Hi, we need a robot vacuum cleaner for offices, hotels and shops. Our customers are cleaning-equipment dealers who lease fleets to contract cleaners, so it works every night, often with the lights off, on hard floors and short carpet. Plan on 5,000 a year. It has to run under furniture with 200 mm of air below it and drive through 400 mm gaps. Keep it under 7.5 kg with batteries, because cleaners carry it between floors with one hand. It should travel at 0.25 m/s or more, climb 1:10 ramps with a full bin, stop before stairs and not push furniture about.

Each pass should clean at least 250 mm, right up to the skirting on one side, with at least 10 litres of air a second at the floor. It carries 0.4 kg of dirt in a bin of a litre or more, and the air it blows out must have passed an H13 filter. Run time is 1 h 45 min at an average of 80 W. Use the 14.68 V, 75 Wh pack we already stock (82 x 75 x 38 mm, 450 g). Our dock gives 19.5 V through two level contacts at the robot's tail, 42 and 62 mm above the floor. Cleaners must be able to clear hair from the floor brush without tools. Dealers will change packs with one screwdriver.

I'd like parts and labour under 450 euros. We're a plastics moulding and assembly shop. Our biggest press takes parts up to 400 mm across, we have no paint line, and assembly is by hand with electric screwdrivers. Small metal parts, motors and electronics we buy in.

**Design reasoning**

**What the brief fixes**

Dimensions are in mm: x runs forward from the wheel axle, y to the left, z up from the floor. I plan for 6.5 kg plus 0.4 kg of dirt, or 68 N. The load cases are:
- a one-handed lift of 64 N with the bin empty, 68 N with it full
- a 1:10 ramp, which needs 68 x 0.1 = 6.8 N of push plus brush drag
- a knock at 0.3 m/s, which carries 0.5 x 6.9 x 0.3² = 0.31 J

**Layout**

1. *A D-shaped body with the flat side leading.* The roller unit is 292 long and its front edge lies 116 ahead of the axle. A round body would need a radius of 188 just to enclose it, and with bumper and travel it would nearly fill a 400 gap. The D is 344 wide and 346 long. Its price is turning room: the front corners reach 221 from the centre of turning, so it sweeps 442 and must back out of a 400 aisle.

2. *Two packs, under the bin.* One pack lasts 75/80 = 0.94 h; two last 1.88 h. Behind the bin, beside the blower, their middle would lie some 70 behind the axle, and most of their 0.9 kg would rest on the rear casters instead of the wheels. In layers, the packs end at z = 51, the bin at 138 and the deck at 152.

3. *A laser scanner, because cameras need light.* It stands at the rear and looks over the deck under a fixed cap, whose top at 173 is the robot's highest point. Four posts carry the cap. Each is 4.6 wide and turned edge-on, and together they hide about 24 degrees of the view.

4. *A moulded chassis that carries everything.* It fits the 400 press in one piece, at some 335 each way. A bought steel pan would still need moulded seats for drives, sensors and packs, so it would add mass and cost without saving a mould. Chassis, nose cover and hatch are glass-filled PBT of grade V0, since they enclose lithium cells and motors.

**Keeping the wheels on the floor**

5. *Swinging gearcases.* A motor in line with the wheel, 38 long with some 25 of gearbox, would reach in to y = 56, but the battery bay's wall stands at 80. So the motor lies behind the wheel, and its sleeve is the arm's pivot. The axle can drop 20.

6. *Three spur stages, 57.7:1.* The 8 W motor gives 17 mN m at 4,500 rpm, or 0.98 N m at the wheel before losses. I rate it at 0.5 N m, which is 12.5 N at the 80 tyre. A spring of about 21 N on a 52 lever presses the wheel down with 21 x 52/57.5 = 19 N. At a friction of 0.6 that grips with 11 N. Driving forward, the push at the floor, 50 below the pivot, lifts the arm, so the tyre slips at 21 x 52/(57.5/0.6 + 50) = 7.5 N and more torque would be wasted. Moulded gears in acetal and PA6 cost less than bought gearboxes.

**Picking up dirt**

7. *One roller and one corner brush.* The roller's strips end at y = 101 and -136; the corner brush reaches -181. The path is 282 wide and passes the right flank. The left flank keeps 71 unswept, because the roller's drive sits there, so the robot follows walls on its right.

8. *A toothed belt, 40:12.* The 36 motor can't go inside a 25 core. At 5,000 rpm it turns the roller at 1,500. Twelve rubber and twelve bristle strips run in the six gaps that the guard's five ribs leave.

9. *Hair comes off without tools.* The guard hooks in at the front and clicks onto two latches. With it off, the roller tilts over a tapered square and comes out with its end bearing. The corner brush pulls off by hand, where a screw through it would call for a driver each time hair winds round; the dish leaves 17 about its hub for fingertips. TPU straight on the 5 shaft's flat would bear 29 MPa at the motor's peak of 0.15 N m and slip, so an acetal dog, 9 square, is screwed to the shaft and brings that down to 1.5. The hub stretches 0.7 over two ridges on the dog. It has grooves for them on all four sides, so it clicks whichever way round it goes on; with grooves on two sides, half the refits would hang on friction alone, at about 2 x 0.4 x 0.7 x 18 = 10 N, which fades as the TPU relaxes. At some 18 N a millimetre, with flanks of 1:2 and a friction of 0.4, it should come off at about 2 x 0.7 x 18 x 1.1 = 28 N.

10. *Air path.* The riser is 23 x 50, so 10 l/s moves at 8.7 m/s. The air crosses the bin and a bought 530 cm² H13 cassette to a 55 impeller at 20,000 rpm. It meets the filter medium at 0.19 m/s, which is fast and costs pressure.

**Handling, knocks and stairs**

11. *Handle.* A recess in the front wall lets fingers hook forward under its roof. The lift acts 48 ahead of the frame's joint with the well: 68 x 48 = 3.3 N m. Over 59 between the screw rows that pulls 28 N on each lower screw. The frame is PA6 with 30% glass.

12. *Bumper.* It moves 3 on three light springs and trips two low and two high switches. The springs can't absorb 0.31 J, so stops on its tongues pass a low knock into the chassis.

13. *Stairs.* Four twin drop sensors look down. With 22 N of grip the robot stops in about 14 once it brakes, plus 0.3 for each millisecond before that, and the front sensors sit 126 and 143 ahead of the axle. That keeps the drive wheels back, but the front caster may run over the edge first. It touches the floor at 128, or at 128 + 2 x 5 = 138 until its trail of 5 swings round after reversing, so the right sensor leads it by only 15 or 5, and the left one trails it. The nose must reach further forward inside the bumper and carry the right sensor and a fifth, left of the caster, ahead of it by the whole stopping distance. After reversing, the controller holds the robot to 0.05 m/s for the first 40 forward. The caster needs about 36 of them to swing round, even if it starts only 1 degree off line, and at that speed the robot stops in 0.4 plus 0.05 for each millisecond of delay.

**Making it**

- *Shell and bumper:* PC-ABS, moulded along x, so that the horizontal ribs need no slides. Colour is in the plastic, as there is no paint line.
- *Gearcases, belt case, well and brush housing:* PBT with 30% glass. Deep walls have 0.5 or 0.6 degrees of draft, most bosses 1.
- *Bin and cover:* PC, welded ultrasonically.
- *Tyres:* TPU, moulded round the hubs.
- *Rubber strips, gaskets and foam pads:* die-cut from flat sheet.
- *Small metal parts:* turned stainless shafts, hobbed brass pinions, stamped bronze charging bars, coiled springs.
- *Bought:* motors, scanner, sensors, packs, filter, bearings, belt, latch, computer and modem.
- *Shared to save cost:* one shaft and one bearing size serve both wheels and the belt drive; one caster is used three times.

**Assembly and service**

1. Build the wheel drives, roller unit, blower, casters and deck aside.
2. Fit sensors, low switches, wheel drives, wheel covers and springs to the chassis.
3. Add roller unit, corner motor, nose cover and main board.
4. Lower in the well with blower and handle frame, then fit the exhaust duct.
5. Fit bumper, shell, bin and lid.
6. Plug in the deck beside the robot, on its service loops, and fit it.
7. From below, add casters, roller, guard, brush dog, corner brush, packs and hatch.

Cables run on both sides of the battery bay, outside the dirty air. Two screws open the hatch, and loops in the pack leads let each pack down to be unplugged.

**Check against the brief**

| Target | Verdict |
|---|---|
| 200 high | Met: 173 |
| 400 gap | Met driving straight: 353 over the corner brush; it can't turn round there |
| 7.5 kg | Planned: 6.5 kg; the parts' masses are still to be summed |
| 0.25 m/s | Met: 0.3 m/s; 4,500 rpm would give 0.33 |
| 1:10 ramp | To be tested: 15 N of grip driving forward against 6.8 N plus drag; about 8 N with both wheels fully dropped, so more drag than 1 N there calls for stronger springs |
| 250 path, one edge | Path met: 282. Edge to be tested: the right one only, and only if the robot keeps within 9 of the wall |
| 10 l/s | To be tested |
| 0.4 kg, 1 litre | Room met: about 1.2 litres; only 0.8 lies below the riser's mouth, so usable filling is to be tested |
| H13 | Not shown: the supplier must confirm the cassette's class at 10 l/s, or it needs more area; seals to be tested |
| 1 h 45 min at 80 W | Met with new packs if all 150 Wh can be drawn: 1.88 h; 7% of ageing or cut-off reserve uses up the margin. Question to the buyer: may the run then shorten, or will dealers change packs that early? |
| Stock pack, dock | Met: two packs; bars at 42 and 62 |
| One-handed lift | To be tested with a full bin and jerks |
| Stairs | Not met: the front caster can pass the edge; to be tested once the sensors lead it |
| Furniture | Not met at 0.3 m/s: braking takes 14 and the bumper gives 3, so light pieces can be pushed. It needs more travel, or must slow below 0.14 m/s before contact; then to be tested |
| Every night, short carpet | To be tested: some 640 h a year; the guard clears the floor by only 2.8 |
| Hair without tools, packs with one screwdriver | Met: roller and corner brush come out by hand, the packs with one screwdriver; the corner brush's hold in use is to be tested |
| 450 euros | Not costed; moulded gears, shared shafts and unpainted covers serve it |

Two weak spots remain. The middle key is the only stop button; if a risk assessment finds that too little, a separate one must be added. The caster rollers are only 18 across, so door strips need a trial.

**To do next**

The model that follows doesn't have the front drop sensors' new places yet. All these points hold up its release.
1. Measure the stopping distance on a smooth floor, delay included, place the front drop sensors by it and try them on stairs, square, at an angle and just after reversing. If the nose can't reach that far, slow the robot toward 0.25 m/s.
2. Test that the corner brush stays on in use, and that cleaners can pull it off.
3. Get the buyer's answer on aged packs; if neither will do, the robot must draw less power.
4. Price parts and labour, and close the other open points above.

design.py (build123d, millimetres) builds the pieces and their assembly, and ends with product, the parts list, where each made piece names the folder of its shop programs. Its other words: bodies: what moves as one, the first standing still; joins: how the copies of a body hold; joints: a tree, each at 0 in the pose drawn; stops: copies that meet at the end of a range; couples: gears, screws, belts and cables; followers: pushed along until they touch; rolls: how it runs on the floor; springs: their two ends; cables: drawn only; order: each copy with the way it comes from, and how far; show: about six seconds of the product at work; along: threaded on before the wire is fixed; carries: the load of its use; yearly: how many are made in a year; spec: the ratings, loads, sizes and flows of such a product; drives: what moves each axis. Part 1 of 4:

FILE: design.py
"""X runs forward from the wheel axle, y to the left, z up from the floor."""

import functools
import math

from build123d import *


# ---- Moulding and fastening
WALL = 3
RIBBED_WALL = 3.5
THIN = 2.5
DRAFT = 1
DEEP_DRAFT = 0.6
BOSS_D, PILOT_D, CLEAR_D, HEAD_ROOM_D = 6.4, 2.3, 3.3, 6.4  # for 2.9 thread-forming screws
SMALL_BOSS_D, SMALL_PILOT_D, SMALL_CLEAR_D = 5, 1.7, 2.5  # for 2.2 thread-forming screws
SCREW_L, CAP_SCREW_L, SHORT_SCREW_L = 9.5, 8, 6.5
PILOT_DEPTH = 9
SWITCH_SCREW, SWITCH_BOSS_D, SWITCH_PILOT_D, SWITCH_PILOT_DEPTH = (1.9, 12), 4.4, 1.5, 7  # for the microswitches' 2 mm holes
SINK = 1.6  # screw heads on the underside
FAR = 400

# ---- Skin
REAR_X, REAR_R, SIDE_TAPER = -1.5, 170.5, 1
CHAMFER_X, CHAMFER_IN, BODY_FRONT = 72, 6, 86
NOSE_X, FRONT_R, CORNER_R, CORNER_Y, BUMPER_TAPER = 174, 2200, 46, 123, 3.5
BUMPER_REAR, BUMPER_LOW, BUMPER_TRAVEL = 89.3, 14, 3
FLANK = [(10, 9), (14, 6.5), (20, 3.6), (27, 1.8), (37, 0.8), (57, 0.1), (77, 0), (97, 0.2), (107, 0.8), (117, 2.1), (127, 4.5), (137, 7.9), (147, 12.4), (154, 16)]  # height, inset
RIB_LOW, RIB_PITCH, RIB_COUNT, RIB_DEPTH = 27, 10, 12, 0.9
LEDGE_LOW, LEDGE_ROOT, LEDGE_TOP, LEDGE_IN = 73, 83.5, 88.7, 8
CROWN_Z, CROWN_R = 152, 3080
FLOOR_Z = 10
FLOOR_TOP = FLOOR_Z + WALL
SEAM_Z, SEAM_RISE_X, SEAM_TAIL_Z = 18, -112, 32
RAMP_X, RAMP_TAIL_Z = -118, 28.5
TAIL_X = REAR_X - REAR_R
NOSE_RIM_Z, NOSE_INSETS, NOSE_BACK = 24, (18, 8.5), 1
RAMP_RIBS_Y = (-59, -45, -31, -17, 17, 31, 45, 59)
LABEL_FIELD, FINGER_NOTCH, CASTER_RING = (-115, -76, -63, 63), (19, 37, -87, -80), 3.2
DECK_FRONT, DECK_INSET, DECK_SHIFT, DECK_FOOT = -31.5, 16.8, 2, 143
LID_REAR, LID_FRONT, LID_LOW, LID_NOTCH_Z = -30, 85, 116, 114
PAD_LOW, PAD_T = 119, 1.2
GRIP_Y, GRIP_FRONT, GRIP_R, PUSH_REAR = 60, 118, 18, 58
POCKET_Y, POCKET_LOW, POCKET_TOP, POCKET_FRONT = 66, 107, 148, 142
WALL_SENSOR_AT, WALL_SENSOR_W, WALL_WINDOW_W = (42, 37), 13, 13.2
WALL_SENSOR_Y, WALL_SENSOR_SCREW, WALL_SENSOR_SEAT = (-165.7, -158.7), (46, -155.3), 34
CONTACT_Z, CONTACT_L, CONTACT_W, CONTACT_T, CONTACT_LEG, CONTACT_X = (42, 62), 44, 5, 0.5, 9, -170
CONTACT_BEND, CONTACT_EYE, CONTACT_EYE_IN = 1, 1.6, 2
VENT_Y, VENT_W, VENT_Z = [16 * k for k in range(-6, 7)], 12, (74.5, 82.5)  # exhaust

# ---- Turret and buttons
LIDAR_X, LIDAR_HEAD_D, LIDAR_BASE_D, LIDAR_LOW, LIDAR_EAR_Z, LIDAR_SPLIT, LIDAR_TOP = -80, 70, 76, 134, 141, 146, 160.5
CAP_X, CAP_R, CAP_FRONT, CAP_CORNER_R = -91, 55, -34.5, 22
RING_LOW, RING_TOP, HEIGHT = 162.5, 170, 173
TURRET_T = 2
POST_R, POST_L, POST_W, POST_ANGLES, POST_FOOT, POST_SEAT_Z = 50, 15, 4.6, (54, 126, 234, 306), 151, 148.5
POST_PLUG_SLOT = (-7.2, -2.4, -1.9, 1.9)
LIDAR_EAR_R, LIDAR_EAR_ANGLES = 46, (88, 158, 202, 272)
CAP_SCREWS = [(LIDAR_X, 41), (LIDAR_X, -41), (-126, 0)]
LIGHT_BOARD_T, LIGHT_BOARD_INSET = 1, 10.5
BUTTON_AT, BUTTON_D, BUTTON_INNER_D, BUTTON_PITCH = (-64, 90), 50, 26, 18
BUTTON_BOARD, BUTTON_BOARD_Z, BUTTON_SCREW_Y, BUTTON_FLANGE, SWITCH_H = (50, 72), 140.5, 31.5, 2.5, 5
BOARD_T = 1.6

# ---- Wheels: a 57.7 : 1 spur train in a swinging case
WHEEL_D, WHEEL_W, WHEEL_Y, RIM_D, SPOKES, TREAD_BLOCKS, TREAD_DEPTH = 80, 16, 127, 69, 8, 24, 2
STAGES = [(0.5, 12, 48), (0.6, 13, 53), (0.8, 13, 46)]  # module, pinion teeth, wheel teeth
SHIFT, BACKLASH = 0.3, 0.09
GEAR_U = [sum(m * (a + b) / 2 for m, a, b in STAGES[:k]) for k in range(4)]  # along the arm from the motor
ARM_L, ARM_TILT, ARM_DROP, CASE_Y = GEAR_U[3], 10, 21, 136
PIVOT_X, PIVOT_Z = -ARM_L * math.cos(math.radians(ARM_TILT)), WHEEL_D / 2 + ARM_L * math.sin(math.radians(ARM_TILT))
CASE_FLOOR, CASE_RIM, CASE_WALL, CASE_R = 3, 13.5, 2, (13.7, 23.7)
CASE_LUGS = [(27, 20.6), (27, -20.6), (ARM_L + 25.6, 0)]
GEAR_LOW, GEAR_MID, GEAR_TOP = 3.3, 9.1, 13.2
GEAR_PIN_D, GEAR_PIN_L, GEAR_PIN_Z, GEAR_PLAY = 3, 16, 0.8, 0.14
SLEEVE_R, SLEEVE_L, SLEEVE_DRAFT, SADDLES_Y, SADDLE_PLAY, SADDLE_FRONT = 16.8, 38, 0.5, (99.5, 133.2), 0.15, 18.4  # the saddles are greased
LEVER_L, LEVER_W, LEVER_T = 52, 12, 4
BEARING, IDLER_BEARING = (6, 13, 5), (5, 11, 5)  # 686 and 685: bore, outside, width
BEARING_Z, BEARING_SEAT_D, BEARING_BOSS_D = (-3, 14), 12.96, 17
LOOSE_SEAT_D, BEARING_FLOAT = 13.01, 0.3  # the bearing in the cover finds its own place along the shaft
SHAFT_D, SHAFT_END, SHAFT_FLAT, SHAFT_KNURL_D, SHAFT_TAP, SHAFT_CHAMFER = 6.005, -12.8, 2.3, 7.6, 7, 0.4
SHAFT_FLANGE_D, SHAFT_FLANGE_Z = 9.4, (12.5, 13.5)
WHEEL_MOTOR = dict(d=28, length=38, boss=8, shaft=2.4, flat=1, reach=8, screw=2.5, pitch=17)
PINION_Z, PINION_BORE, PINION_FLAT = (3.4, 7.8), 2.44, 1.02
SPRING_D, SPRING_WIRE, SPRING_L = 11, 1.1, 84
EYE_L, EYE_W, EYE_HOLE, EYE_IN = 4.5, 4, 2.2, 0.3  # tongues for the springs' hooks
HOOD_Y, HOOD_REAR, HOOD_FRONT, HOOD_STEP, HOOD_Z, HOOD_INSET = 116.5, -78, 43, (33, 138), 83, 12.3
COVER_OUTLINE = [(47.2, 90.5), (47.2, 175), (-93, 175), (-93, 118), (-70, 90.5)]
COVER_SCREWS = [(-87, 122), (40.5, 150), (40.5, 106.5)]
WHEEL_SLOT = [(-48, HOOD_Y), (HOOD_FRONT, HOOD_Y), (HOOD_FRONT, 137.5), (32, 137.5), (32, 175), (-48, 175)]
LIFT_SWITCH_X = -29.5

# ---- Casters
CASTERS = [((132.5, 0), -90), ((-97.5, 93), -90), ((-97.5, -93), 90)]  # place, way of the ear
CASTER_R, CASTER_EAR, CASTER_EAR_R, CASTER_ROOF = 16.6, 19.8, 5.5, 24
CASTER_ROLLER_D, CASTER_ROLLER_W, CASTER_TRAIL, CASTER_AXLE = 18, 11, 5, (3, 22)
SWIVEL_R, SWIVEL_TOP, THRUST_R, STEM_D, STEM_TOP = 14.4, 21.6, 4.5, 7, 32  # stem and thrust face are greased
PILLAR_TOP = 130

# ---- Roller and its belt drive
ROLLER_X, ROLLER_Y, ROLLER_Z, ROLLER_L = 88, -17.5, 21, 242
BLADE_R, BRISTLE_R = ROLLER_Z + 0.6, ROLLER_Z + 1  # both bend on the floor
CORE_D, CORE_BORE, STRIP_ROOT, STRIP_T, STRIP_SKEW = 25, 18, 10.4, 2, 17
STRIP_L, END_STRIP_L, END_STRIP_AT, STRIP_CUT_BACK = 41, 26, 106, (-6.5, 17.5)
GUARD_RIB_PITCH, GUARD_LOW, GUARD_OPENING = 45.3, 2.8, (71, 105, -139.5, 106)
GUARD_SCREWS = [(53.5, -10.5 + 68.8 * k) for k in (-1.5, -0.5, 0.5, 1.5)]
GUARD_REAR, GUARD_PLATE_Z, GUARD_Y, GUARD_SLOPE_X, GUARD_BOSS_Z = 47.5, 7.5, (-144, 148), (60.5, 69), 17
CLICK_Y, CLICK_W, CLICK_X, CLICK_CATCH, CLICK_Z = 127, 12, (52.6, 60), 0.7, (5.5, 23)
HOOK_Y, HOOK_X, HOOK_TOE, GUARD_SWING = 75, (116.7, 122.3), 1.7, 18
LIP_X, LIP_T, LIP_SQUEEZE, LIP_BEAD_Y, LIP_STRIP_Z, LIP_STRIP_SEAT = (57.4, 73), 1.5, 0.25, (-118, 104), 4, 6
TUNNEL_R, TUNNEL_WALL, TUNNEL_Y = 22.6, 2, (-141, 110)
RISER = (50, 73, -35.5, 14.5)
HOUSING_EARS, HOUSING_EAR_Z = [(56, 60), (56, -80), (120, 42), (120, -42)], 21
BLOCK_W, BLOCK_Y = 16, (-149, -141.5)
SHIELD_R, GUARD_END_WALL = 15, 1.6  # the roller's hair shields run clear of the guard
BELT_PITCH, BELT_W, BELT_TEETH, PULLEY_TEETH, BELT_SPAN, BELT_SLOPE, BELT_Z = 2, 6, 79, (40, 12), 52.24, 52, 8  # GT2
BELT_BACK, BELT_LAND, BELT_TOOTH = 0.38, 0.25, [(0.22, 0.7), (0.48, 0.47), (0.68, 0)]
BELT_CASE_Y, BELT_CASE_R, BELT_EAR_X, BELT_SETTING = 115, (16, 18), 27, 0.6
DOG_W, DOG_Z, DOG_TAPER, DOG_PLAY, DOG_SOCKET, ROLLER_TILT = 11, (-8.5, -5.5), 10, 0.4, (-5, 5.5), 7
BELT_LUGS = [(30, 19.2), (30, -19.2), (BELT_SPAN + 20, 0)]
ROLLER_MOTOR = dict(d=36, length=50, boss=10, shaft=3.2, flat=1.2, reach=12.5, screw=3, pitch=25)

# ---- Corner brush
BRUSH_AT, BRUSH_ARMS, BRUSH_R, BRUSH_KNEE, BRUSH_SWEEP, BRUSH_PHASE = (137, -139), 3, 42, 27, 38, 12
BRUSH_HUB_D, BRUSH_HUB_Z, BRUSH_SHAFT_D, BRUSH_SHAFT_END = 16, (8, 19.5), 5, 12.5
BRUSH_DOG_W, BRUSH_DOG_Z, BRUSH_RIDGE, BRUSH_RIDGE_Z = 9, (11, 19.5), 0.4, 14
DISH_R = (25, 12)
BRUSH_EAR_R, BRUSH_EAR_ANGLES = 21, (65, 209)

# ---- Batteries, board and sensors
HATCH, HATCH_SCREWS, HATCH_TABS_Y = (-71, 43.5, -82, 82), [(32, -72.5), (32, 72.5)], (-40, 40)
BAY, BAY_Z, BAY_RIBS_Y = (-66, 26, -77, 77), 53, (-56, -22, 22, 56)
PACK, PACK_X, PACK_Y = (82, 75, 38), -15.85, 38.6
PACK_LEADS, PACK_SOCKET, PACK_SOCKET_Z, PACK_LOOP_Z = [(-61.5, -70), (-61.5, 70)], (7.5, 12, 10), 24, 17.5
PLUG_HOLES, PLUG_HOLE = [(-58.8, -69), (-58.8, 69)], (12, 13)  # pass the pack leads' JST VH plugs
MAIN_BOARD = [(-74, -80), (-74, 80), (-110, 80), (-121, 57), (-145, 57), (-154, 35), (-154, -35), (-145, -57), (-121, -57), (-110, -80)]
MAIN_BOARD_Z, MAIN_BOARD_SCREWS = 42, [(-80, -52), (-80, 52), (-141, -48), (-141, 48)]
PLUGS = {  # keyed sockets on the main board: x, y, height with the plug in
    "left pack": (-84.5, 65.5, 11), "right pack": (-84.5, -65.5, 11), "left sensors": (-97.5, 75.5, 6), "right sensors": (-97.5, -75.5, 6), "left wheel": (-100, 66, 6), "right wheel": (-100, -66, 6),
    "roller": (-100, 58, 11), "blower": (-100, 47, 11), "corner brush": (-100, -57.5, 6), "dock": (-104, -47, 11), "computer": (-80.5, -39, 6), "lidar": (-100, -37.5, 6), "buttons": (-80.5, 40.4, 6)}
BUTTON_PLUG, LIGHT_PLUG = (-79, 62), (-84, 72)  # under the button board
DROP_SENSOR, DROP_CATCH = (22, 13, 11), 1.6
DROP_SENSORS = [((126, 138.5, FLOOR_TOP), 0), ((143, -79, FLOOR_TOP), 90), ((63, -152.5, FLOOR_TOP), 0), ((-146, 0, 27), 90)]
FIELD_SENSORS, FIELD_SENSOR_Z = [(134, -56), (134, 56)], 17
GATE_AT, GATE_POCKET_D, GATE_SINK = (53, 8), 8, 0.5  # a pocket in the roller guard clears the mark of the chassis's sprue
RIBS = [(-118, -72, y, y + 2.2, 24) for y in (8, 25)] + [(-97, -94.8, 0, 74, 24), (-34, -16, 96, 98.6, 44), (0, 30, 96, 98.6, 44), (27.5, 48, 44, 46.2, 19), (113, 141, 22, 24.2, 22)] + [(x, x + 2.4, 78.5, HOOD_Y - 2, 34) for x in (-26, 14)]  # x, y, top
SHELL_SCREWS, SHELL_TAB_Z, SHELL_RIBS_Z, SHELL_RIB_Y = [(-128, -66), (-128, 66)], 35, (51, 111), 160
FLANK_SCREW, FLANK_TAB_Y, SHELL_RIB_REAR, SHELL_RIB_T, SHELF_Z = (44, 157.5), 152, -70, 4.2, 108.6
NAV_AT, NAV_SIZE, MODEM_AT, MODEM_SIZE, MODULE_X = (-50, 81), (85, 44), (28, 81), (50, 44), 93

# ---- Bumper guides
TOWER_Y, TOWER_Z, TOWER_FRONT, GUIDE_D, GUIDE_L, BUMPER_SPRING = 124, 108, 150, 6, 8, (13, 0.7, 14)
BUMPER_FLOAT, FOOT_SPRING_Z = 2.5, 43  # how far it gives to each side
BUMPER_SPRINGS = [(TOWER_Y, TOWER_Z), (-TOWER_Y, TOWER_Z), (0, FOOT_SPRING_Z)]
TONGUES_Y, BRIDGE_X, BRIDGE_W, TONGUE_W, TONGUE_Z, TONGUE_PLAY = (-105, -33, 33, 105), (142, 151), 9, 3.6, (25, 27.6), 0.8
TONGUE_STOP_X = BRIDGE_X[1] + BUMPER_TRAVEL - 0.3
PANEL_SCREWS, PANEL_TAB_Z = [(144, y) for y in (-108, -80, 80, 108)], 139
NOSE_COVER_INSET, NOSE_ROOF, NOSE_ROOF_REAR, NOSE_SCREWS, NOSE_FOOT = 8.5, 95, 110, [(147, -19), (147, 19)], 34
NOSE_VENT_X, NOSE_VENT_W, NOSE_VENTS_Y = (116, 142), 4, range(66, 115, 8)  # over the roller motor
BUMP_SWITCH_Y, BUMP_SWITCH_Z, BUMP_SWITCH_BACK, SWITCH_PITCH = (92, -92), 25.5, 14.5, 6.5
TOP_SWITCH_Y, TOP_SWITCH_Z, TOP_SWITCH_BACK = 107, 137, 6.2  # for hits high up
LOOP_W, LOOP_Z, LOOP_R = 23, (28, 31.3), 6.15

# ---- Bin, well, lid hinge and blower
WELL_Z, WELL_TOP, WING_Y = BAY_Z + WALL, 137.5, 150
WELL_REAR, WELL_FRONT, WELL_Y, WELL_STEP = -26.5, 80, 111, (-19, 68)
WELL_SCREWS = [(-8, -104), (-8, 104), (52, -102.5), (52, 102.5)]
FRAME_SCREWS, FRAME_LOW = [(s * y, z) for s in (-1, 1) for y, z in ((132, 68), (139, 127))], 56
FRAME_RIBS, FRAME_RIB_DEPTH = [(109, TOWER_Y), (135, 146)], 25  # height, outer end
LATCH_AT, LATCH, LATCH_SOCKET, STRIKE_Z, STRIKE_PITCH = (73.5, 32), (8, 12, 22), 4, (142.2, 144.2), 18
LID_PAD_AT, LID_PAD_D, LID_PAD_SEAT, LID_PAD_SQUEEZE = (62, -5), 18, 149.2, 1.3
BIN_LOW, BIN_TOP, BIN_WALL, BIN_GAP, BIN_BACK_GAP, CHIMNEY_TOP = 61.2, 135.5, 2.5, 1.2, 3.5, 112
WEDGES_Y, WEDGE_W, WEDGE_L, WEDGE_Z = (-70, 70), 3.2, 6, 64  # they press the filter on its gasket in the last 9 of the bin's way
BIN_GRIPS, BIN_GRIP_DEPTH = [(25, -17), (25, 17)], 18
GASKETS, SQUEEZE = dict(riser=4, filter=3, inlet=2.5, lid=8, duct=2), 0.325  # very soft microcellular PU foam, 8 kPa at 25 %: free thickness, and how much of it is squeezed
PORT_AT, PORT_D = (25, -62), 36
FILTER_Y, FILTER_H, FILTER_DEPTH, PLEATS, FILTER_WEB = 58, 67, 16, 34, 2
FILTER_TAB, FILTER_LATCH_W, FILTER_LATCH_T, FILTER_CATCH = (40, 10), 14, 1, 0.7
MAGNET, MAGNET_AT, FILTER_SENSOR_AT, FILTER_SENSOR_X = (3, 8), (55.3, -39.5), (62.5, 104), -32.6
WINDOW = (-53, 53, 73.5, 128)
HINGE_X, HINGE_Z, HINGE_Y, HINGE_W, HINGE_R, HINGE_PIN, LID_OPEN = -24.5, 146, 81.5, 20.6, 2.4, (2.5, 40), 100
HINGE_LUG_W, HINGE_PLAY = 10, 0.3
HINGE_LUG_Y = (HINGE_Y - HINGE_LUG_W / 2, HINGE_Y + HINGE_LUG_W / 2)
HINGE_PIN_END = HINGE_Y - HINGE_W / 2 + HINGE_PLAY + HINGE_PIN[1]
LID_SPRING_Y, LID_SPRING_R, LID_SPRING_WIRE, LID_SPRING_PITCH, LID_SPRING_TURNS = 92.2, 1.9, 0.9, 0.95, 16
LID_SPRING_LEGS = [(8, 60), (35, 8)]  # on the well and under the lid: length, and degrees below the level
LID_SPRING_WRAP = 360 * LID_SPRING_TURNS + 180 - LID_SPRING_LEGS[0][1] + LID_SPRING_LEGS[1][1]
LID_SPRING_L = LID_SPRING_PITCH * LID_SPRING_WRAP / 360 + LID_SPRING_WIRE
LEAF_Z, LEAF_SCREWS_X = (141.2, 143.2), (-14, -5)
FAN_Z, FAN_X, FAN_D, FAN_L, INLET_X = 96, -53, 68, 75, -38.5
INLET_SCREWS = [(y, FAN_Z + z) for y in (-63, 63) for z in (-26, 26)]
FAN_SCREWS = [(y, FAN_Z + z) for y in (-38, 38) for z in (-18, 18)]
EYE_D, IMPELLER_D, IMPELLER_BLADES, FAN_WEB = 34, 55, 9, 16.5
IMPELLER_GAP, IMPELLER_HUB, IMPELLER_T, FAN_SEAT_D = 1, (6, 12.7), 1.8, 4
GRILLE_BARS, GRILLE_PITCH, GRILLE_T, GRILLE_DEPTH = 4, 7, 1.6, 7
FAN_MOTOR = dict(d=36, length=50, boss=10, shaft=5, flat=1.6, reach=17, screw=3, pitch=25)
SILENCER_T, SILENCER_BORE, CRADLE_X = 10, 50, -58
DUCT, DUCT_X, DUCT_LIP, DUCT_SQUEEZE = (-57, 57, 54, 133), -112, 2, 0.52
BLOWER_LEAD, BAR_LEAD = (-151, 100), (-160.5, -33)  # where they cross the duct's side (x, z) and floor (x, y)

ALONG_X = Plane.YZ  # sketches in (y, z)
ALONG_Y = Plane((0, 0, 0), (0, 0, 1), (0, 1, 0))  # sketches in (z, x)
CUT, KEEP = Mode.SUBTRACT, Mode.INTERSECT


# ======== Sketches and features
def tan(degrees):
    return math.tan(math.radians(degrees))


def polar(r, degrees, about=(0, 0)):
    return about[0] + r * math.cos(math.radians(degrees)), about[1] + r * math.sin(math.radians(degrees))


def polygon(points, r=0, grow=0):
    with BuildSketch() as s:
        Polygon(*points, align=None)
        if grow:
            offset(amount=grow, kind=Kind.INTERSECTION)
        if r:
            fillet(s.vertices(), r)
    return s.face()


def rect(x0, x1, y0, y1, r=0, grow=0):
    x0, x1, y0, y1 = min(x0, x1) - grow, max(x0, x1) + grow, min(y0, y1) - grow, max(y0, y1) + grow
    return polygon([(x0, y0), (x1, y0), (x1, y1), (x0, y1)], r)


def around(at, length, width, r=0):
    return rect(at[0] - length / 2, at[0] + length / 2, at[1] - width / 2, at[1] + width / 2, r)


def link(a, ra, b, rb):
    """Two circles and their common tangents."""
    way = math.degrees(math.atan2(b[1] - a[1], b[0] - a[0]))
    side = math.degrees(math.acos((ra - rb) / math.dist(a, b)))
    with BuildSketch() as s:
        with BuildLine():
            ThreePointArc(polar(ra, way + side, a), polar(ra, way + 180, a), polar(ra, way - side, a))
            Line(polar(ra, way - side, a), polar(rb, way - side, b))
            ThreePointArc(polar(rb, way - side, b), polar(rb, way, b), polar(rb, way + side, b))
            Line(polar(rb, way + side, b), polar(ra, way + side, a))
        make_face()
    return s.face()


def arch(at, r, foot, draft=DRAFT):
    """In (z, x): a round top about at, on legs that spread down to the height foot."""
    a, b = polar(r, 90 - draft, at), polar(r, draft - 90, at)
    spread = (a[0] - foot) * tan(draft)
    with BuildSketch() as s:
        with BuildLine():
            ThreePointArc(b, polar(r, 0, at), a)
            Polyline(a, (foot, a[1] + spread), (foot, b[1] - spread), b)
        make_face()
    return s.face()


def flatted(d, flat):
    """A round with one flat, that far from its axis."""
    with BuildSketch() as s:
        Circle(d / 2)
        with Locations((flat + d / 2, 0)):
            Rectangle(d, d, mode=CUT)
    return s.face()


def block(outline, wide, narrow, draft=DRAFT, plane=Plane.XY):
    """The outline at the level wide, extruded to the level narrow with draft."""
    way = (0, 0, abs(narrow - wide))
    solid = Solid.extrude_taper(outline, way, draft) if draft else Solid.extrude(outline, way)
    solid = solid if narrow > wide else solid.mirror(Plane.XY)
    return solid.moved(plane.offset(wide).location)


def slab(outline, a, b, plane=Plane.XY):
    return block(outline, min(a, b), max(a, b), 0, plane)


def box(x0, x1, y0, y1, z0, z1):
    return Solid.make_box(abs(x1 - x0), abs(y1 - y0), abs(z1 - z0), Plane((min(x0, x1), min(y0, y1), min(z0, z1))))


def post(at, d, root, tip, draft=DRAFT, plane=Plane.XY):
    """A round boss or core pin, d across at its tip."""
    base = Plane(plane.from_local_coords((*at[:2], root)), plane.x_dir, plane.z_dir * math.copysign(1, tip - root))
    h = abs(tip - root)
    return Solid.make_cone(d / 2 + h * tan(draft), d / 2, h, base) if draft else Solid.make_cylinder(d / 2, h, base)


def bore(at, d, a, b, plane=Plane.XY):
    return post(at, d, a, b, 0, plane)


def pilot(at, mouth, end, d=PILOT_D, plane=Plane.XY):
    """The cored hole for a thread-forming screw."""
    return post(at, d - abs(end - mouth) * tan(DEEP_DRAFT), mouth, end, DEEP_DRAFT, plane)


def turned(points):
    """(radius, height) points, revolved about z."""
    with BuildPart() as p:
        with BuildSketch(Plane.XZ):
            Polygon(*points, align=None)
        revolve(axis=Axis.Z)
    return p.solid()


def carved(solid, cut=(), keep=()):
    """What of a solid lies within all of keep and outside all of cut."""
    for other in keep:
        solid = Part(solid.intersect(other).solids())
    return Part(solid.cut(*cut).solids()) if cut else solid


def both(*solids):
    return [*solids, *(s.mirror(Plane.XZ) for s in solids)]


def ring_of(solid, count, start=0):
    return [solid.rotate(Axis.Z, start + 360 * k / count) for k in range(count)]


def gear_outline(module, teeth, shift, phase=0):
    """Involute teeth of 20 degrees, one of them on +x before the phase."""
    pitch = module * teeth / 2
    base, tip, root = pitch * math.cos(math.radians(20)), pitch + module * (1 + shift), pitch - module * (1.25 - shift)
    involute = lambda r: math.degrees(math.tan(math.acos(base / r)) - math.acos(base / r))
    half = lambda r: math.degrees((module * (math.pi / 2 + 2 * shift * tan(20)) - BACKLASH) / 2 / pitch) + involute(pitch) - involute(max(r, base))
    radii = (root, (max(base, root) + tip) / 2, tip)
    edges = []
    for k in range(teeth):
        mid = phase + 360 * k / teeth
        rise, fall = [polar(r, mid - half(r)) for r in radii], [polar(r, mid + half(r)) for r in radii[::-1]]
        edges += [Edge.make_three_point_arc(*rise), Edge.make_line(rise[-1], fall[0]), Edge.make_three_point_arc(*fall), Edge.make_line(fall[-1], polar(root, mid + 360 / teeth - half(root)))]
    return Face(Wire(edges))


# ======== The skin, from which the covers are cut
def flank(z):
    """How far the flank stands in from the widest outline at the height z."""
    (z0, d0), (z1, d1) = next(((a, b) for a, b in zip(FLANK, FLANK[1:]) if z <= b[0]), FLANK[-2:])
    return d0 + (d1 - d0) * (z - z0) / (z1 - z0)


def smooth(low, top, wall=0):
    levels = [low, *(z for z, _ in FLANK if low + 2 < z < top - 2), top]
    thinned = lambda z: 1 if RIB_LOW <= z < DECK_FOOT else 0.72  # toward the rims
    return [(z, flank(z) + wall * thinned(z) * math.hypot(1, flank(z + 0.5) - flank(z - 0.5))) for z in levels]


def ribbed(low, top):
    ribs = [z for k in range(RIB_COUNT) if low + 2 < (z := RIB_LOW + k * RIB_PITCH) < top - 2]
    grooves = [row for z in ribs for row in ((z - 1.8, flank(z - 1.8)), (z, flank(z) + RIB_DEPTH), (z + 0.9, flank(z + 0.9)))]
    return sorted([row for row in smooth(low, top) if row[0] not in ribs] + grooves)


def ledged(rows_of):
    return rows_of(SEAM_Z, LEDGE_LOW) + [(LEDGE_ROOT, LEDGE_IN)] + rows_of(LEDGE_TOP, CROWN_Z + 1)


def shell_room(wall=RIBBED_WALL):
    return smooth(FLOOR_Z, LEDGE_LOW - 0.3 * wall, wall) + [(LEDGE_ROOT + s * 0.4 * wall, LEDGE_IN + wall) for s in (-1, 1)] + smooth(LEDGE_TOP + 0.45 * wall, CROWN_Z + 2, wall)


def rear_plan(inset, front=BODY_FRONT):
    """The half-round tail, the flanks and the chamfer behind the bumper."""
    start = polar(REAR_R - inset, 90 + SIDE_TAPER, (REAR_X, 0))
    side = start[1] + (CHAMFER_X - start[0]) * tan(SIDE_TAPER)
    left = [start, (CHAMFER_X, side), (front, side - CHAMFER_IN * (front - CHAMFER_X) / (BODY_FRONT - CHAMFER_X))]
    with BuildSketch() as s:
        with BuildLine():
            ThreePointArc(start, (TAIL_X + inset, 0), (start[0], -start[1]))
            Polyline(*[(x, -y) for x, y in left], *left[::-1])
        make_face()
    return s.face()


def front_plan(inset, rear=BUMPER_REAR):
    """The bowed front, its corners and the bumper's tapering sides."""
    turn = math.degrees(math.asin(CORNER_Y / (FRONT_R - CORNER_R)))
    corner = polar(FRONT_R - CORNER_R, turn, (NOSE_X - FRONT_R, 0))
    left = [polar(CORNER_R - inset, a, corner) for a in (turn, 45, 90 - BUMPER_TAPER)]
    left.append((rear, left[2][1] + (left[2][0] - rear) * tan(BUMPER_TAPER)))
    right = [(x, -y) for x, y in left]
    with BuildSketch() as s:
        with BuildLine():
            ThreePointArc(right[0], (NOSE_X - inset, 0), left[0])
            ThreePointArc(*left[:3])
            Polyline(left[2], left[3], right[3], right[2])
            ThreePointArc(*right[2::-1])
        make_face()
    return s.face()


def cap_plan(inset):
    with BuildSketch() as s:
        with BuildLine():
            r = CAP_R - inset
            ThreePointArc((CAP_X, r), (CAP_X - r, 0), (CAP_X, -r))
            Polyline((CAP_X, -r), (CAP_FRONT - inset, -r), (CAP_FRONT - inset, r), (CAP_X, r))
        make_face()
        fillet(s.vertices().group_by(Axis.X)[-1], CAP_CORNER_R - inset)
    return s.face()


def hull(plan, rows, ruled=True, **ends):
    """A plan lofted through rows of (height, inset)."""
    with BuildPart() as p:
        loft([Pos(0, 0, z) * plan(inset, **ends) for z, inset in rows], ruled=ruled)
    return p.solid()


@functools.cache
def crown(below=0):
    """All that lies under the crowned top, or that far below it."""
    top, sag = CROWN_Z - below, CROWN_R - math.sqrt(CROWN_R**2 - 200**2)
    with BuildPart() as p:
        with BuildSketch(Plane.YZ):
            with BuildLine():
                ThreePointArc((-200, top - sag), (0, top), (200, top - sag))
                Polyline((200, top - sag), (200, 0), (-200, 0), (-200, top - sag))
            make_face()
        extrude(amount=FAR / 2, both=True)
    return p.solid()


def under_tail(level, from_x, tail_z, lift=0):
    """All that lies under a level which rises to the tail."""
    far_z = level + (tail_z - level) * (from_x + FAR / 2) / (from_x - TAIL_X)
    return slab(polygon([(level + lift, FAR / 2), (level + lift, from_x), (far_z + lift, -FAR / 2), (0, -FAR / 2), (0, FAR / 2)]), -FAR / 2, FAR / 2, ALONG_Y)


@functools.cache
def lid_skin(wall=0):
    return hull(rear_plan, [(z, flank(z) + wall) for z in (107, 127, 147)] + [(167, 26 + wall)], ruled=False, front=BODY_FRONT + 2)


# ======== Chassis and underside
def sleeve_r(y):
    return SLEEVE_R - (CASE_Y - y) * tan(SLEEVE_DRAFT) + SADDLE_PLAY


def hood_outline(grow=0):
    return polygon([(HOOD_REAR, HOOD_Y), (HOOD_FRONT, HOOD_Y), (HOOD_FRONT, HOOD_STEP[1]), HOOD_STEP, (HOOD_STEP[0], 180), (HOOD_REAR, 180)], grow=grow)


def hood_limit():
    return hull(rear_plan, [(FLOOR_Z - 2, HOOD_INSET), (HOOD_Z + 30, HOOD_INSET + 1.2)])


def hood_room(grow=0):
    """The wheel's room and the way of its motor, both open below."""
    wheel = block(hood_outline(grow + 0.7), FLOOR_Z - 1, HOOD_Z + grow, 0.5)
    motor = slab(arch((PIVOT_Z, PIVOT_X), sleeve_r(SADDLES_Y[0] + THIN) + grow, FLOOR_Z - 1), CASE_Y - SLEEVE_L - 1 - grow, HOOD_Y - 5, ALONG_Y)
    passage = slab(arch((PIVOT_Z, PIVOT_X), sleeve_r(HOOD_Y) + 0.2 + grow, FLOOR_Z - 1), HOOD_Y - 5, HOOD_Y + 1, ALONG_Y)
    return [wheel, motor, passage]


def cover_field(grow, top):
    return slab(polygon(COVER_OUTLINE, grow=grow), FLOOR_Z - 1, top)


def caster_outline(grow=0):
    with BuildSketch() as s:
        Circle(CASTER_R + grow)
        add(link((CASTER_R / 2, 0), CASTER_EAR_R + grow, (CASTER_EAR, 0), CASTER_EAR_R + grow))
    return s.face()


def dish(grow=0):
    (wide, narrow), top = DISH_R, NOSE_RIM_Z - WALL
    return Pos(*BRUSH_AT) * turned([(0, FLOOR_Z - 1), (wide + 1 + 1.4 * grow, FLOOR_Z - 1), (narrow + 0.4 * grow, top + grow), (0, top + grow)])


def bridge_window(y):
    return block(rect(*BRIDGE_X, y - BRIDGE_W / 2, y + BRIDGE_W / 2, grow=0.3), FLOOR_Z - 1, TONGUE_Z[1] + TONGUE_PLAY)


def eye_window():
    """Lets the mould up to a spring's tongue."""
    return block(rect(SPRING_FRONT - EYE_L - 0.6, SPRING_FRONT + 0.4, LEVER_Y - 3.2, LEVER_Y + 3.2), HOOD_Z - 0.5, SPRING_Z - EYE_W / 2, 0.6)


CASTER_PLACES = [Location((*at, 0), (0, 0, way)) for at, way in CASTERS]
CASTER_SCREWS = [polar(CASTER_EAR, way, at) for at, way in CASTERS]
BRUSH_EARS = [polar(BRUSH_EAR_R, a, BRUSH_AT) for a in BRUSH_EAR_ANGLES]
BUMP_SWITCHES = [Location((*polar(FRONT_R - BUMP_SWITCH_BACK, a, (NOSE_X - FRONT_R, 0)), BUMP_SWITCH_Z), (0, 0, a - 90)) for a in (math.degrees(y / FRONT_R) for y in BUMP_SWITCH_Y)]
LEVER_Y, HOOD_TOP, SPRING_Z = CASE_Y + LEVER_T / 2, HOOD_Z + WALL, PIVOT_Z + LEVER_L
SPRING_REAR = PIVOT_X + LEVER_W / 2
SPRING_FRONT = SPRING_REAR + SPRING_L
LIFT_SWITCHES = [Location((LIFT_SWITCH_X, s * LEVER_Y - 4.6, HOOD_TOP), (0, 0, 90)) for s in (1, -1)]
LEVER_SLOT = (SPRING_REAR - LEVER_W, PIVOT_X + (HOOD_TOP - PIVOT_Z) * tan(ARM_DROP) + LEVER_W / 2 / math.cos(math.radians(ARM_DROP)))
FRAME_RIB_X = BODY_FRONT + FRAME_RIB_DEPTH
TOP_SWITCHES = [Location((FRAME_RIB_X - TOP_SWITCH_BACK, s * TOP_SWITCH_Y, TOP_SWITCH_Z), (0, 0, -90)) for s in (1, -1)]
LOW_SWITCHES = LIFT_SWITCHES + BUMP_SWITCHES
SWITCHES = LOW_SWITCHES + TOP_SWITCHES
SWITCH_PEG, SWITCH_HOLE = (SWITCH_PITCH / 2, 0), (-SWITCH_PITCH / 2, 0)
DROP_PLACES = [Location(at, (0, 0, way)) for at, way in DROP_SENSORS]


def switch_peg():
    return bore(SWITCH_PEG, 1.9, -1, 3)


def switch_pilot():
    return pilot(SWITCH_HOLE, 0, -SWITCH_PILOT_DEPTH, SWITCH_PILOT_D)


@functools.cache
def tray(wall=0):
    """The chassis' outer form, or the room inside it."""
    with BuildPart() as p:
        rows = [(FLOOR_Z, flank(FLOOR_Z)), (SEAM_Z, flank(SEAM_Z)), (SEAM_TAIL_Z + 2, flank(SEAM_TAIL_Z))]
        add(hull(rear_plan, [(z, d + 1.1 * wall) for z, d in rows], front=BODY_FRONT - wall))
        add(under_tail(FLOOR_Z, RAMP_X, RAMP_TAIL_Z, wall), mode=CUT)
        add(under_tail(SEAM_Z, SEAM_RISE_X, SEAM_TAIL_Z, wall), mode=KEEP)
        low, top = NOSE_INSETS
        lean = (low - top) / (NOSE_RIM_Z - FLOOR_Z)
        rows = [(z, low - (z - FLOOR_Z) * lean + 1.2 * wall) for z in (FLOOR_Z + wall, NOSE_RIM_Z + wall)]
        nose = Pos(-NOSE_BACK, 0) * hull(front_plan, rows, rear=BODY_FRONT + NOSE_BACK - 1 - 2 * wall)
        add(carved(nose, cut=[] if wall else [box(0, BODY_FRONT + 0.3, -FAR, FAR, SEAM_Z, FAR)]))
    return p.solid()

def make_chassis():
    ledge = FLOOR_TOP + WALL
    with BuildPart() as p:
        add(tray())
        add([tray(WALL), *both(cover_field(0.3, SEAM_Z + 1))], mode=CUT)
        # raised seats for hatch, wheel covers, casters and corner brush
        add([block(rect(*HATCH, r=6, grow=WALL), FLOOR_TOP - 1, ledge), block(rect(*BAY, r=4.5, grow=WALL), FLOOR_TOP, WELL_Z)])
        add(both(carved(block(polygon(COVER_OUTLINE, grow=WALL), FLOOR_TOP - 1, ledge), keep=[hood_limit()])))
        add([post(at, 2 * CASTER_R + 5, FLOOR_TOP - 1, CASTER_ROOF + WALL) for at, _ in CASTERS] + [post(at, 2 * CASTER_EAR_R + 6, FLOOR_TOP - 1, ledge + 0.5) for at in CASTER_SCREWS])
        add(carved(dish(WALL), keep=[tray(), block(rect(ROLLER_X + TUNNEL_R + WALL, 200, -200, 0), FLOOR_Z - 1, 30)]))
        # wheel hoods with the upper saddles of the swinging arms
        hood = carved(block(hood_outline(WALL + 0.7), FLOOR_TOP, HOOD_TOP, 0.5), keep=[hood_limit()])
        saddle = block(rect(PIVOT_X - 20.5, PIVOT_X + 20.5, SADDLES_Y[0] - 0.3, SADDLES_Y[0] + THIN + 0.3), FLOOR_TOP, PIVOT_Z + 22, 0.5)
        ties = [block(around((PIVOT_X + s * 19.4, 108), 3.2, 16), FLOOR_TOP, PIVOT_Z + 20, 0.5) for s in (-1, 1)]
        add(both(hood, saddle, *ties))
        add([post(at, 14, CASTER_ROOF, PILLAR_TOP + 2) for at, _ in CASTERS[1:]])  # hollow pillars for the deck
        (x, y), edge = CASTERS[1][0], MAIN_BOARD[1][1]
        add(both(block(rect(x - 1.1, x + 1.1, edge - 2.5, y - 6), CASTER_ROOF + 1, MAIN_BOARD_Z, 0.5)))  # rests for the main board under its sensor plugs
        # screw bosses
        low = [(at, FLOOR_TOP + PILOT_DEPTH + 1.5) for at in HATCH_SCREWS + CASTER_SCREWS + COVER_SCREWS + [(x, -y) for x, y in COVER_SCREWS]]
        high = [(at, z) for places, z in ((HOUSING_EARS, HOUSING_EAR_Z), (BRUSH_EARS, NOSE_RIM_Z), (MAIN_BOARD_SCREWS, MAIN_BOARD_Z), (SHELL_SCREWS, SHELL_TAB_Z), (NOSE_SCREWS, NOSE_FOOT)) for at in places]
        keep_out = [under_tail(FLOOR_Z, RAMP_X, RAMP_TAIL_Z, 1)]
        add([carved(post(at, BOSS_D, FLOOR_TOP - 1, z, 0.5), cut=keep_out) if at[0] < RAMP_X else post(at, BOSS_D, FLOOR_TOP - 1, z, 0.5) for at, z in low + high])
        add([post(at, 7.2, FLOOR_TOP - 1, WELL_Z) for at in WELL_SCREWS] + [post(at, BOSS_D + 6.6, FLOOR_TOP - 1, GUARD_BOSS_Z + 3.3) for at in GUARD_SCREWS])  # and cups over the guard's bosses
        add(carved(DROP_PLACES[3] * block(around((0, 0), DROP_SENSOR[0] + 5, DROP_SENSOR[1] + 5), -12, 0), cut=keep_out))
        add([block(rect(*BRIDGE_X, y - BRIDGE_W / 2 - THIN, y + BRIDGE_W / 2 + THIN), FLOOR_TOP - 1, TONGUE_Z[1] + WALL) for y in TONGUES_Y])
        under_nose = carved(box(100, 200, -FAR, FAR, 0, NOSE_RIM_Z), cut=[tray()])
        add([carved(place * seat, cut=[under_nose]) for place in BUMP_SWITCHES for seat in (block(around((0, 0), 12, WALL), -12, 0), post(SWITCH_HOLE, SWITCH_BOSS_D, -12, 0))])
        add([post((x + dx, y), d, FLOOR_TOP - 1, FIELD_SENSOR_Z) for x, y in FIELD_SENSORS for dx, d in ((0, SMALL_BOSS_D), (10, WALL))])
        x, back = WALL_SENSOR_SCREW[0], WALL_SENSOR_Y[1] + 0.1
        add([post(WALL_SENSOR_SCREW, SMALL_BOSS_D, ledge - 1, WALL_SENSOR_SEAT, 0.5), block(rect(x - 6, x + 3, back, back + 1.9), ledge - 1, WALL_SENSOR_SEAT, 0.5)])
        # stiffening ribs and the harness channels
        add([block(rect(*outline), FLOOR_TOP - 1, top, 0.5) for x0, x1, y0, y1, top in RIBS for outline in ((x0, x1, y0, y1), (x0, x1, -y1, -y0))])
        # rooms that open below
        add([slab(rect(*HATCH, r=4, grow=0.3), FLOOR_Z - 1, FLOOR_TOP), block(rect(*BAY, r=1.2), FLOOR_Z, BAY_Z), dish()], mode=CUT)
        add(both(cover_field(0.3, FLOOR_TOP), *hood_room()), mode=CUT)
        add([place * slab(caster_outline(0.3), FLOOR_Z - 1, FLOOR_TOP) for place in CASTER_PLACES] + [post(at, 2 * CASTER_R + 0.1, FLOOR_Z - 1, CASTER_ROOF) for at, _ in CASTERS], mode=CUT)
        add([post(at, 9.4, CASTER_ROOF - 1, PILLAR_TOP - WALL) for at, _ in CASTERS[1:]] + [bore(CASTERS[0][0], 14, CASTER_ROOF - 1, 40)], mode=CUT)
        # ribs that hold the packs
        add([block(rect(BAY[0] - 1.5, PACK_X - PACK[0] / 2 - 0.1, y - 1.2, y + 1.2), BAY_Z + 1, FLOOR_TOP + 8, 0.5) for y in BAY_RIBS_Y] + [block(rect(BAY[0] - 1, BAY[1] + 1, -1, 1), BAY_Z + 1, FLOOR_TOP + 16, 0.5)])
        outer = block(rect(HOOD_REAR - 1.5, PIVOT_X + SADDLE_FRONT, SADDLES_Y[1], SADDLES_Y[1] + THIN), HOOD_Z + 1, PIVOT_Z + 2, 0.5)  # reaches round the sleeve's front, against the spring's pull
        add(both(carved(outer, cut=[slab(arch((PIVOT_Z, PIVOT_X), sleeve_r(CASE_Y), FLOOR_Z), HOOD_Y, CASE_Y + 1, ALONG_Y)])))
        # spring hooks and switch pegs
        add(both(block(rect(SPRING_FRONT - 0.1, SPRING_FRONT + 8, LEVER_Y - 2.5, LEVER_Y + 2.5), HOOD_TOP - 1, SPRING_Z + 4, 0.5)))
        add(both(slab(rect(SPRING_FRONT - EYE_L, SPRING_FRONT + 1, LEVER_Y - EYE_W / 2, LEVER_Y + EYE_W / 2), SPRING_Z - EYE_W / 2, SPRING_Z + EYE_W / 2)))
        add([place * switch_peg() for place in LOW_SWITCHES] + [place * post(SWITCH_HOLE, SWITCH_BOSS_D, -1, -SWITCH_PILOT_DEPTH - 1.5) for place in LIFT_SWITCHES])
        # openings
        add([box(ROLLER_X - TUNNEL_R, ROLLER_X + TUNNEL_R, TUNNEL_Y[0], BELT_CASE_Y + 17, 0, FLOOR_TOP + 0.5), box(ROLLER_X - 9, ROLLER_X + 9, BLOCK_Y[0] - 0.3, BELT_CASE_Y + 22, 0, FLOOR_TOP + 0.5)], mode=CUT)
        window = [block(around((0, 0), DROP_SENSOR[0] + 0.45, DROP_SENSOR[1] + 0.45), -14, 0.5, 0.5), block(around((0, 0), 7, DROP_SENSOR[1] + 1.8), -14, -DROP_CATCH, 0.5)]  # with a ledge for the sensor's catches
        add([place * part for place in DROP_PLACES for part in window], mode=CUT)
        add([bridge_window(y) for y in TONGUES_Y], mode=CUT)
        add(both(*[box(*xs, y - CLICK_W / 2 - 0.4, y + CLICK_W / 2 + 0.4, 0, FLOOR_TOP + 0.5) for xs, y in ((CLICK_X, CLICK_Y), (HOOK_X, HOOK_Y))]), mode=CUT)  # for the guard's latches and hooks
        add([post(at, BOSS_D + 2, FLOOR_Z - 1, GUARD_BOSS_Z + 0.8) for at in GUARD_SCREWS], mode=CUT)
        add(both(box(*LEVER_SLOT, CASE_Y - 0.3, CASE_Y + LEVER_T + 0.3, HOOD_Z - 0.5, HOOD_TOP + 0.5), eye_window(), bore((SPRING_Z, SPRING_FRONT - EYE_IN), EYE_HOLE, LEVER_Y - 3, LEVER_Y + 3, ALONG_Y)), mode=CUT)
        add([box(HATCH[0] - WALL - 1, BAY[0] + 1, y - 8.4, y + 8.4, FLOOR_TOP, ledge + 0.5) for y in HATCH_TABS_Y], mode=CUT)
        add([slab(around(at, *PLUG_HOLE, 1.5), BAY_Z - 1, WELL_Z + 1) for at in PLUG_HOLES] + [bore(BRUSH_AT, 10.2, FLOOR_Z, NOSE_RIM_Z + 1)], mode=CUT)
        add([bore(at, CLEAR_D + 0.3, PILLAR_TOP - WALL - 1, PILLAR_TOP) for at, _ in CASTERS[1:]] + [bore(at, 7.8, PILLAR_TOP, PILLAR_TOP + 3) for at, _ in CASTERS[1:]], mode=CUT)
        add([pilot(at, FLOOR_Z, z - 1.5) for at, z in low] + [pilot(at, z, max(z - 2 * PILOT_DEPTH, FLOOR_TOP + 2 * (at in BRUSH_EARS) + 9 * (at[0] < RAMP_X))) for at, z in high], mode=CUT)
        add([pilot(at, WELL_Z, WELL_Z - PILOT_DEPTH) for at in WELL_SCREWS] + [post(at, 3.6, FLOOR_Z, WELL_Z - PILOT_DEPTH - 2) for at in WELL_SCREWS], mode=CUT)
        add([place * switch_pilot() for place in LOW_SWITCHES] + [pilot(at, FIELD_SENSOR_Z, FLOOR_Z + 1.4, SMALL_PILOT_D) for at in FIELD_SENSORS], mode=CUT)
        add(pilot(WALL_SENSOR_SCREW, WALL_SENSOR_SEAT, ledge + 2, SMALL_PILOT_D), mode=CUT)
        # label field, finger notch beside the hatch, and the ring round the front caster
        add([slab(rect(*LABEL_FIELD, r=2), 0, FLOOR_Z + 0.3), slab(rect(*FINGER_NOTCH, r=2), 0, FLOOR_Z + SINK)], mode=CUT)
        add(CASTER_PLACES[0] * carved(slab(caster_outline(CASTER_RING), 0, FLOOR_Z + 0.5), cut=[slab(caster_outline(CASTER_RING - 1), 0, FLOOR_TOP)]), mode=CUT)
        # fine grooves on the tail ramp
        skin = under_tail(FLOOR_Z, RAMP_X, RAMP_TAIL_Z, 0.5)
        add([carved(box(-151 + abs(y) / 12, -128, y - 0.5, y + 0.5, 0, 40), keep=[skin]) for y in RAMP_RIBS_Y], mode=CUT)
    return p.part


def make_right_wheel_cover():
    with BuildPart() as p:
        add(make_left_wheel_cover())
        mirror(about=Plane.XZ, mode=Mode.REPLACE)
    return p.part


@functools.cache
def make_left_wheel_cover():
    with BuildPart() as p:
        add(carved(tray(), cut=[tray(WALL)], keep=[cover_field(0, SEAM_Z + 1)]))
        add(carved(slab(polygon(WHEEL_SLOT), 0, FLOOR_TOP + 1), keep=[hood_limit()]), mode=CUT)
        # lower saddles of the swinging arm on a spine
        for y, front in ((SADDLES_Y[0], 15.5), (SADDLES_Y[1] - 0.3, 7)):
            saddle = block(rect(PIVOT_X - 15.5, PIVOT_X + front, y - 0.2, y + THIN + 0.2), FLOOR_TOP - 1, PIVOT_Z - 8, 0.5)
            add(carved(saddle, cut=[bore((PIVOT_Z, PIVOT_X), 2 * sleeve_r(y + THIN), y - 1, y + 4, ALONG_Y)]))
        add(block(rect(PIVOT_X - 1, PIVOT_X + 1, SADDLES_Y[0] + 1, SADDLES_Y[1] + 1), FLOOR_TOP - 1, PIVOT_Z - SLEEVE_R - 2))
        add([bore(at, CLEAR_D, 0, FLOOR_TOP) for at in COVER_SCREWS] + [bore(at, HEAD_ROOM_D, 0, FLOOR_Z + SINK) for at in COVER_SCREWS], mode=CUT)
    return p.part


def nose_form(wall=0, top=NOSE_ROOF):
    rows = [(z, NOSE_COVER_INSET + wall + (z - NOSE_RIM_Z) * tan(DEEP_DRAFT)) for z in (NOSE_RIM_Z, top)]
    ends = slab(polygon([(NOSE_RIM_Z - 1, 0), (NOSE_RIM_Z - 1, BODY_FRONT + 1), (NOSE_ROOF + 1, BODY_FRONT + 4), (NOSE_ROOF + 1, 0)]), -FAR, FAR, ALONG_Y)
    return carved(Pos(-NOSE_BACK, 0) * hull(front_plan, rows, rear=BODY_FRONT), cut=[ends]).solid()


def nose_notches():
    """For the bumper's tongues, switches, loop and foot spring."""
    room = 2 * BUMPER_FLOAT + 1.5
    sizes = [(y, BRIDGE_W + room, TONGUE_Z[1] + WALL + 1.5) for y in TONGUES_Y] + [(y, 15.6, BUMP_SWITCH_Z + 8.5) for y in BUMP_SWITCH_Y] + [(0, LOOP_W + room, FOOT_SPRING_Z + 9.5)]
    return [block(rect(BRIDGE_X[1] + 2, NOSE_X, y - width / 2, y + width / 2), NOSE_RIM_Z - 1, top) for y, width, top in sizes]


def make_nose_cover():
    """The body's fixed front behind the bumper, over the brush motors."""
    with BuildPart() as p:
        add(nose_form())
        add([nose_form(WALL, NOSE_ROOF - WALL), carved(box(0, NOSE_ROOF_REAR, -FAR, FAR, 0, FAR), keep=[nose_form(WALL, NOSE_ROOF + 0.5)]), *nose_notches()], mode=CUT)
        add([post(at, 12.6, NOSE_ROOF - 1, NOSE_FOOT, DEEP_DRAFT) for at in NOSE_SCREWS])
        seat = TOWER_FRONT + (NOSE_ROOF - 1 - FOOT_SPRING_Z - BUMPER_SPRING[0] / 2) * tan(0.5)
        add(block(rect(seat - 2.8, seat, NOSE_SCREWS[0][1] + 2, NOSE_SCREWS[1][1] - 2), NOSE_ROOF - 1, NOSE_FOOT + 1, 0.5))  # seat of the bumper's foot spring
        add([slab(rect(*NOSE_VENT_X, y - NOSE_VENT_W / 2, y + NOSE_VENT_W / 2, 1.5), NOSE_ROOF - WALL - 1, NOSE_ROOF) for y in NOSE_VENTS_Y], mode=CUT)
        add([post(at, 8, NOSE_ROOF, NOSE_FOOT + THIN, DEEP_DRAFT) for at in NOSE_SCREWS] + [bore(at, CLEAR_D, NOSE_FOOT, NOSE_ROOF) for at in NOSE_SCREWS], mode=CUT)
    return p.part


def make_battery_hatch():
    with BuildPart() as p:
        extrude(Plane.XY.offset(FLOOR_Z) * rect(*HATCH, r=4), amount=WALL)
        add([block(rect(HATCH[0] - 3, HATCH[0] + 6, y - 8, y + 8), FLOOR_TOP, FLOOR_TOP + 2) for y in HATCH_TABS_Y])  # hooks
        add(block(rect(BAY[0] + 4, BAY[1] - 4, -1, 1), FLOOR_TOP - 1, FLOOR_TOP + 8))  # rib between the packs
        add([bore(at, CLEAR_D, 0, FLOOR_TOP) for at in HATCH_SCREWS] + [bore(at, HEAD_ROOM_D, 0, FLOOR_Z + SINK) for at in HATCH_SCREWS], mode=CUT)
        add(box(22, 36, HATCH[2], HATCH[2] + 1.5, 0, FLOOR_Z + SINK), mode=CUT)  # nail notch
    return p.part


# ======== Shell, bumper, decks and lid
def slotted_tab(at, z0, z1, root):
    """A tab that stands along x from a wall, with a slot for its screw."""
    way = math.copysign(1, at[0] - root)
    tab = block(rect(at[1] - 6.5, at[1] + 6.5, z0, z1, grow=abs(root - at[0]) * tan(0.5)), root, at[0] + 4 * way, 0.5, ALONG_X)
    return carved(tab, cut=[slab(link(at, CLEAR_D / 2, (at[0] + 8 * way, at[1]), CLEAR_D / 2 + 0.2), z0 - 1, z1 + 1)])


def lid_notch():
    return slab(polygon([(LID_NOTCH_Z + 0.5, DECK_FRONT), (LID_NOTCH_Z - 0.5, CHAMFER_X + 1), (FAR, CHAMFER_X + 1), (FAR, DECK_FRONT)]), -FAR, FAR, ALONG_Y)


FLANK_SCREWS = [(FLANK_SCREW[0], s * FLANK_SCREW[1]) for s in (-1, 1)]
FLANK_TAB_Z = [SHELL_RIBS_Z[1] + s * (SHELL_RIB_T / 2 - (FLANK_SCREW[0] - SHELL_RIB_REAR) * tan(0.5)) for s in (-1, 1)]


def shell_rib(z, y, front):
    return block(rect(y, FAR / 2, z - SHELL_RIB_T / 2, z + SHELL_RIB_T / 2), SHELL_RIB_REAR, front, 0.5, ALONG_X)


def make_rear_shell():
    x, z = WALL_SENSOR_AT
    with BuildPart() as p:
        add(hull(rear_plan, ledged(ribbed)))
        add(hull(rear_plan, shell_room(), front=BODY_FRONT + 2), mode=CUT)
        add(crown(), mode=KEEP)
        add(box(CHAMFER_X, FAR, -FAR, FAR, 0, FAR), mode=CUT)
        add(lid_notch(), mode=CUT)
        add(under_tail(SEAM_Z, SEAM_RISE_X, SEAM_TAIL_Z), mode=CUT)
        # tabs for the chassis and a shelf for the deck
        inside = hull(rear_plan, shell_room(WALL / 2))
        add([carved(slotted_tab(at, SHELL_TAB_Z, SHELL_TAB_Z + THIN, TAIL_X), keep=[inside]) for at in SHELL_SCREWS])
        add(carved(block(rect(-25, 25, DECK_FOOT - THIN, DECK_FOOT + 0.15), TAIL_X + 3, TAIL_X + 26, 0.5, ALONG_X), keep=[inside]))
        # ribs whose ends reach behind the handle frame's chamfers
        behind = hull(rear_plan, shell_room(RIBBED_WALL + 0.3), front=BODY_FRONT - WALL)
        for h in SHELL_RIBS_Z:
            rib = shell_rib(h, SHELL_RIB_Y, CHAMFER_X + 6)
            add(both(carved(rib, keep=[inside], cut=[box(CHAMFER_X, FAR, 0, FAR, 0, FAR)]), carved(rib, keep=[behind])))
        # the upper ribs are screwed to the well's shelves, so that the robot can be lifted by its flanks
        slot = slab(link(FLANK_SCREW, CLEAR_D / 2, (FLANK_SCREW[0] + 8, FLANK_SCREW[1]), CLEAR_D / 2 + 0.2), SHELF_Z, LID_NOTCH_Z)
        add(both(carved(shell_rib(SHELL_RIBS_Z[1], FLANK_TAB_Y, FLANK_SCREW[0] + 5), keep=[inside], cut=[slot])))
        add([block(around((y, sum(VENT_Z) / 2), VENT_W + 1, VENT_Z[1] - VENT_Z[0] + 1, 1.5), -math.sqrt(REAR_R**2 - y * y) - 10, -math.sqrt(REAR_R**2 - y * y) + 22, 2, ALONG_X) for y in VENT_Y], mode=CUT)
        add([box(TAIL_X - 1, CONTACT_X, -CONTACT_L / 2 - 0.3, CONTACT_L / 2 + 0.3, h - CONTACT_W / 2 - 0.2, h + CONTACT_W / 2 + 0.2) for h in CONTACT_Z], mode=CUT)
        add([slab(rect(s * (CONTACT_L / 2 - 1.5), s * CONTACT_L / 2, h - CONTACT_W / 2, h + CONTACT_W / 2), TAIL_X, TAIL_X + 8, ALONG_X) for h in CONTACT_Z for s in (-1, 1)], mode=CUT)
        add(slab(around((z, x), WALL_WINDOW_W, WALL_WINDOW_W, 1.5), -FAR / 2, -160, ALONG_Y), mode=CUT)
    return p.part


def bumper_room(wall=RIBBED_WALL):
    return smooth(FLOOR_Z, CROWN_Z + 2, wall)


def loop_slot():
    """A V round the front caster's neck: it keeps the bumper's foot in, centres it, and turns a push on a flank into travel toward the switches."""
    x, y = CASTERS[0][0]
    return polygon([(x + 0.1, y), (x + BUMPER_TRAVEL + 0.2, y - BUMPER_FLOAT), (x + BUMPER_TRAVEL + 0.2, y + BUMPER_FLOAT)], LOOP_R, LOOP_R)
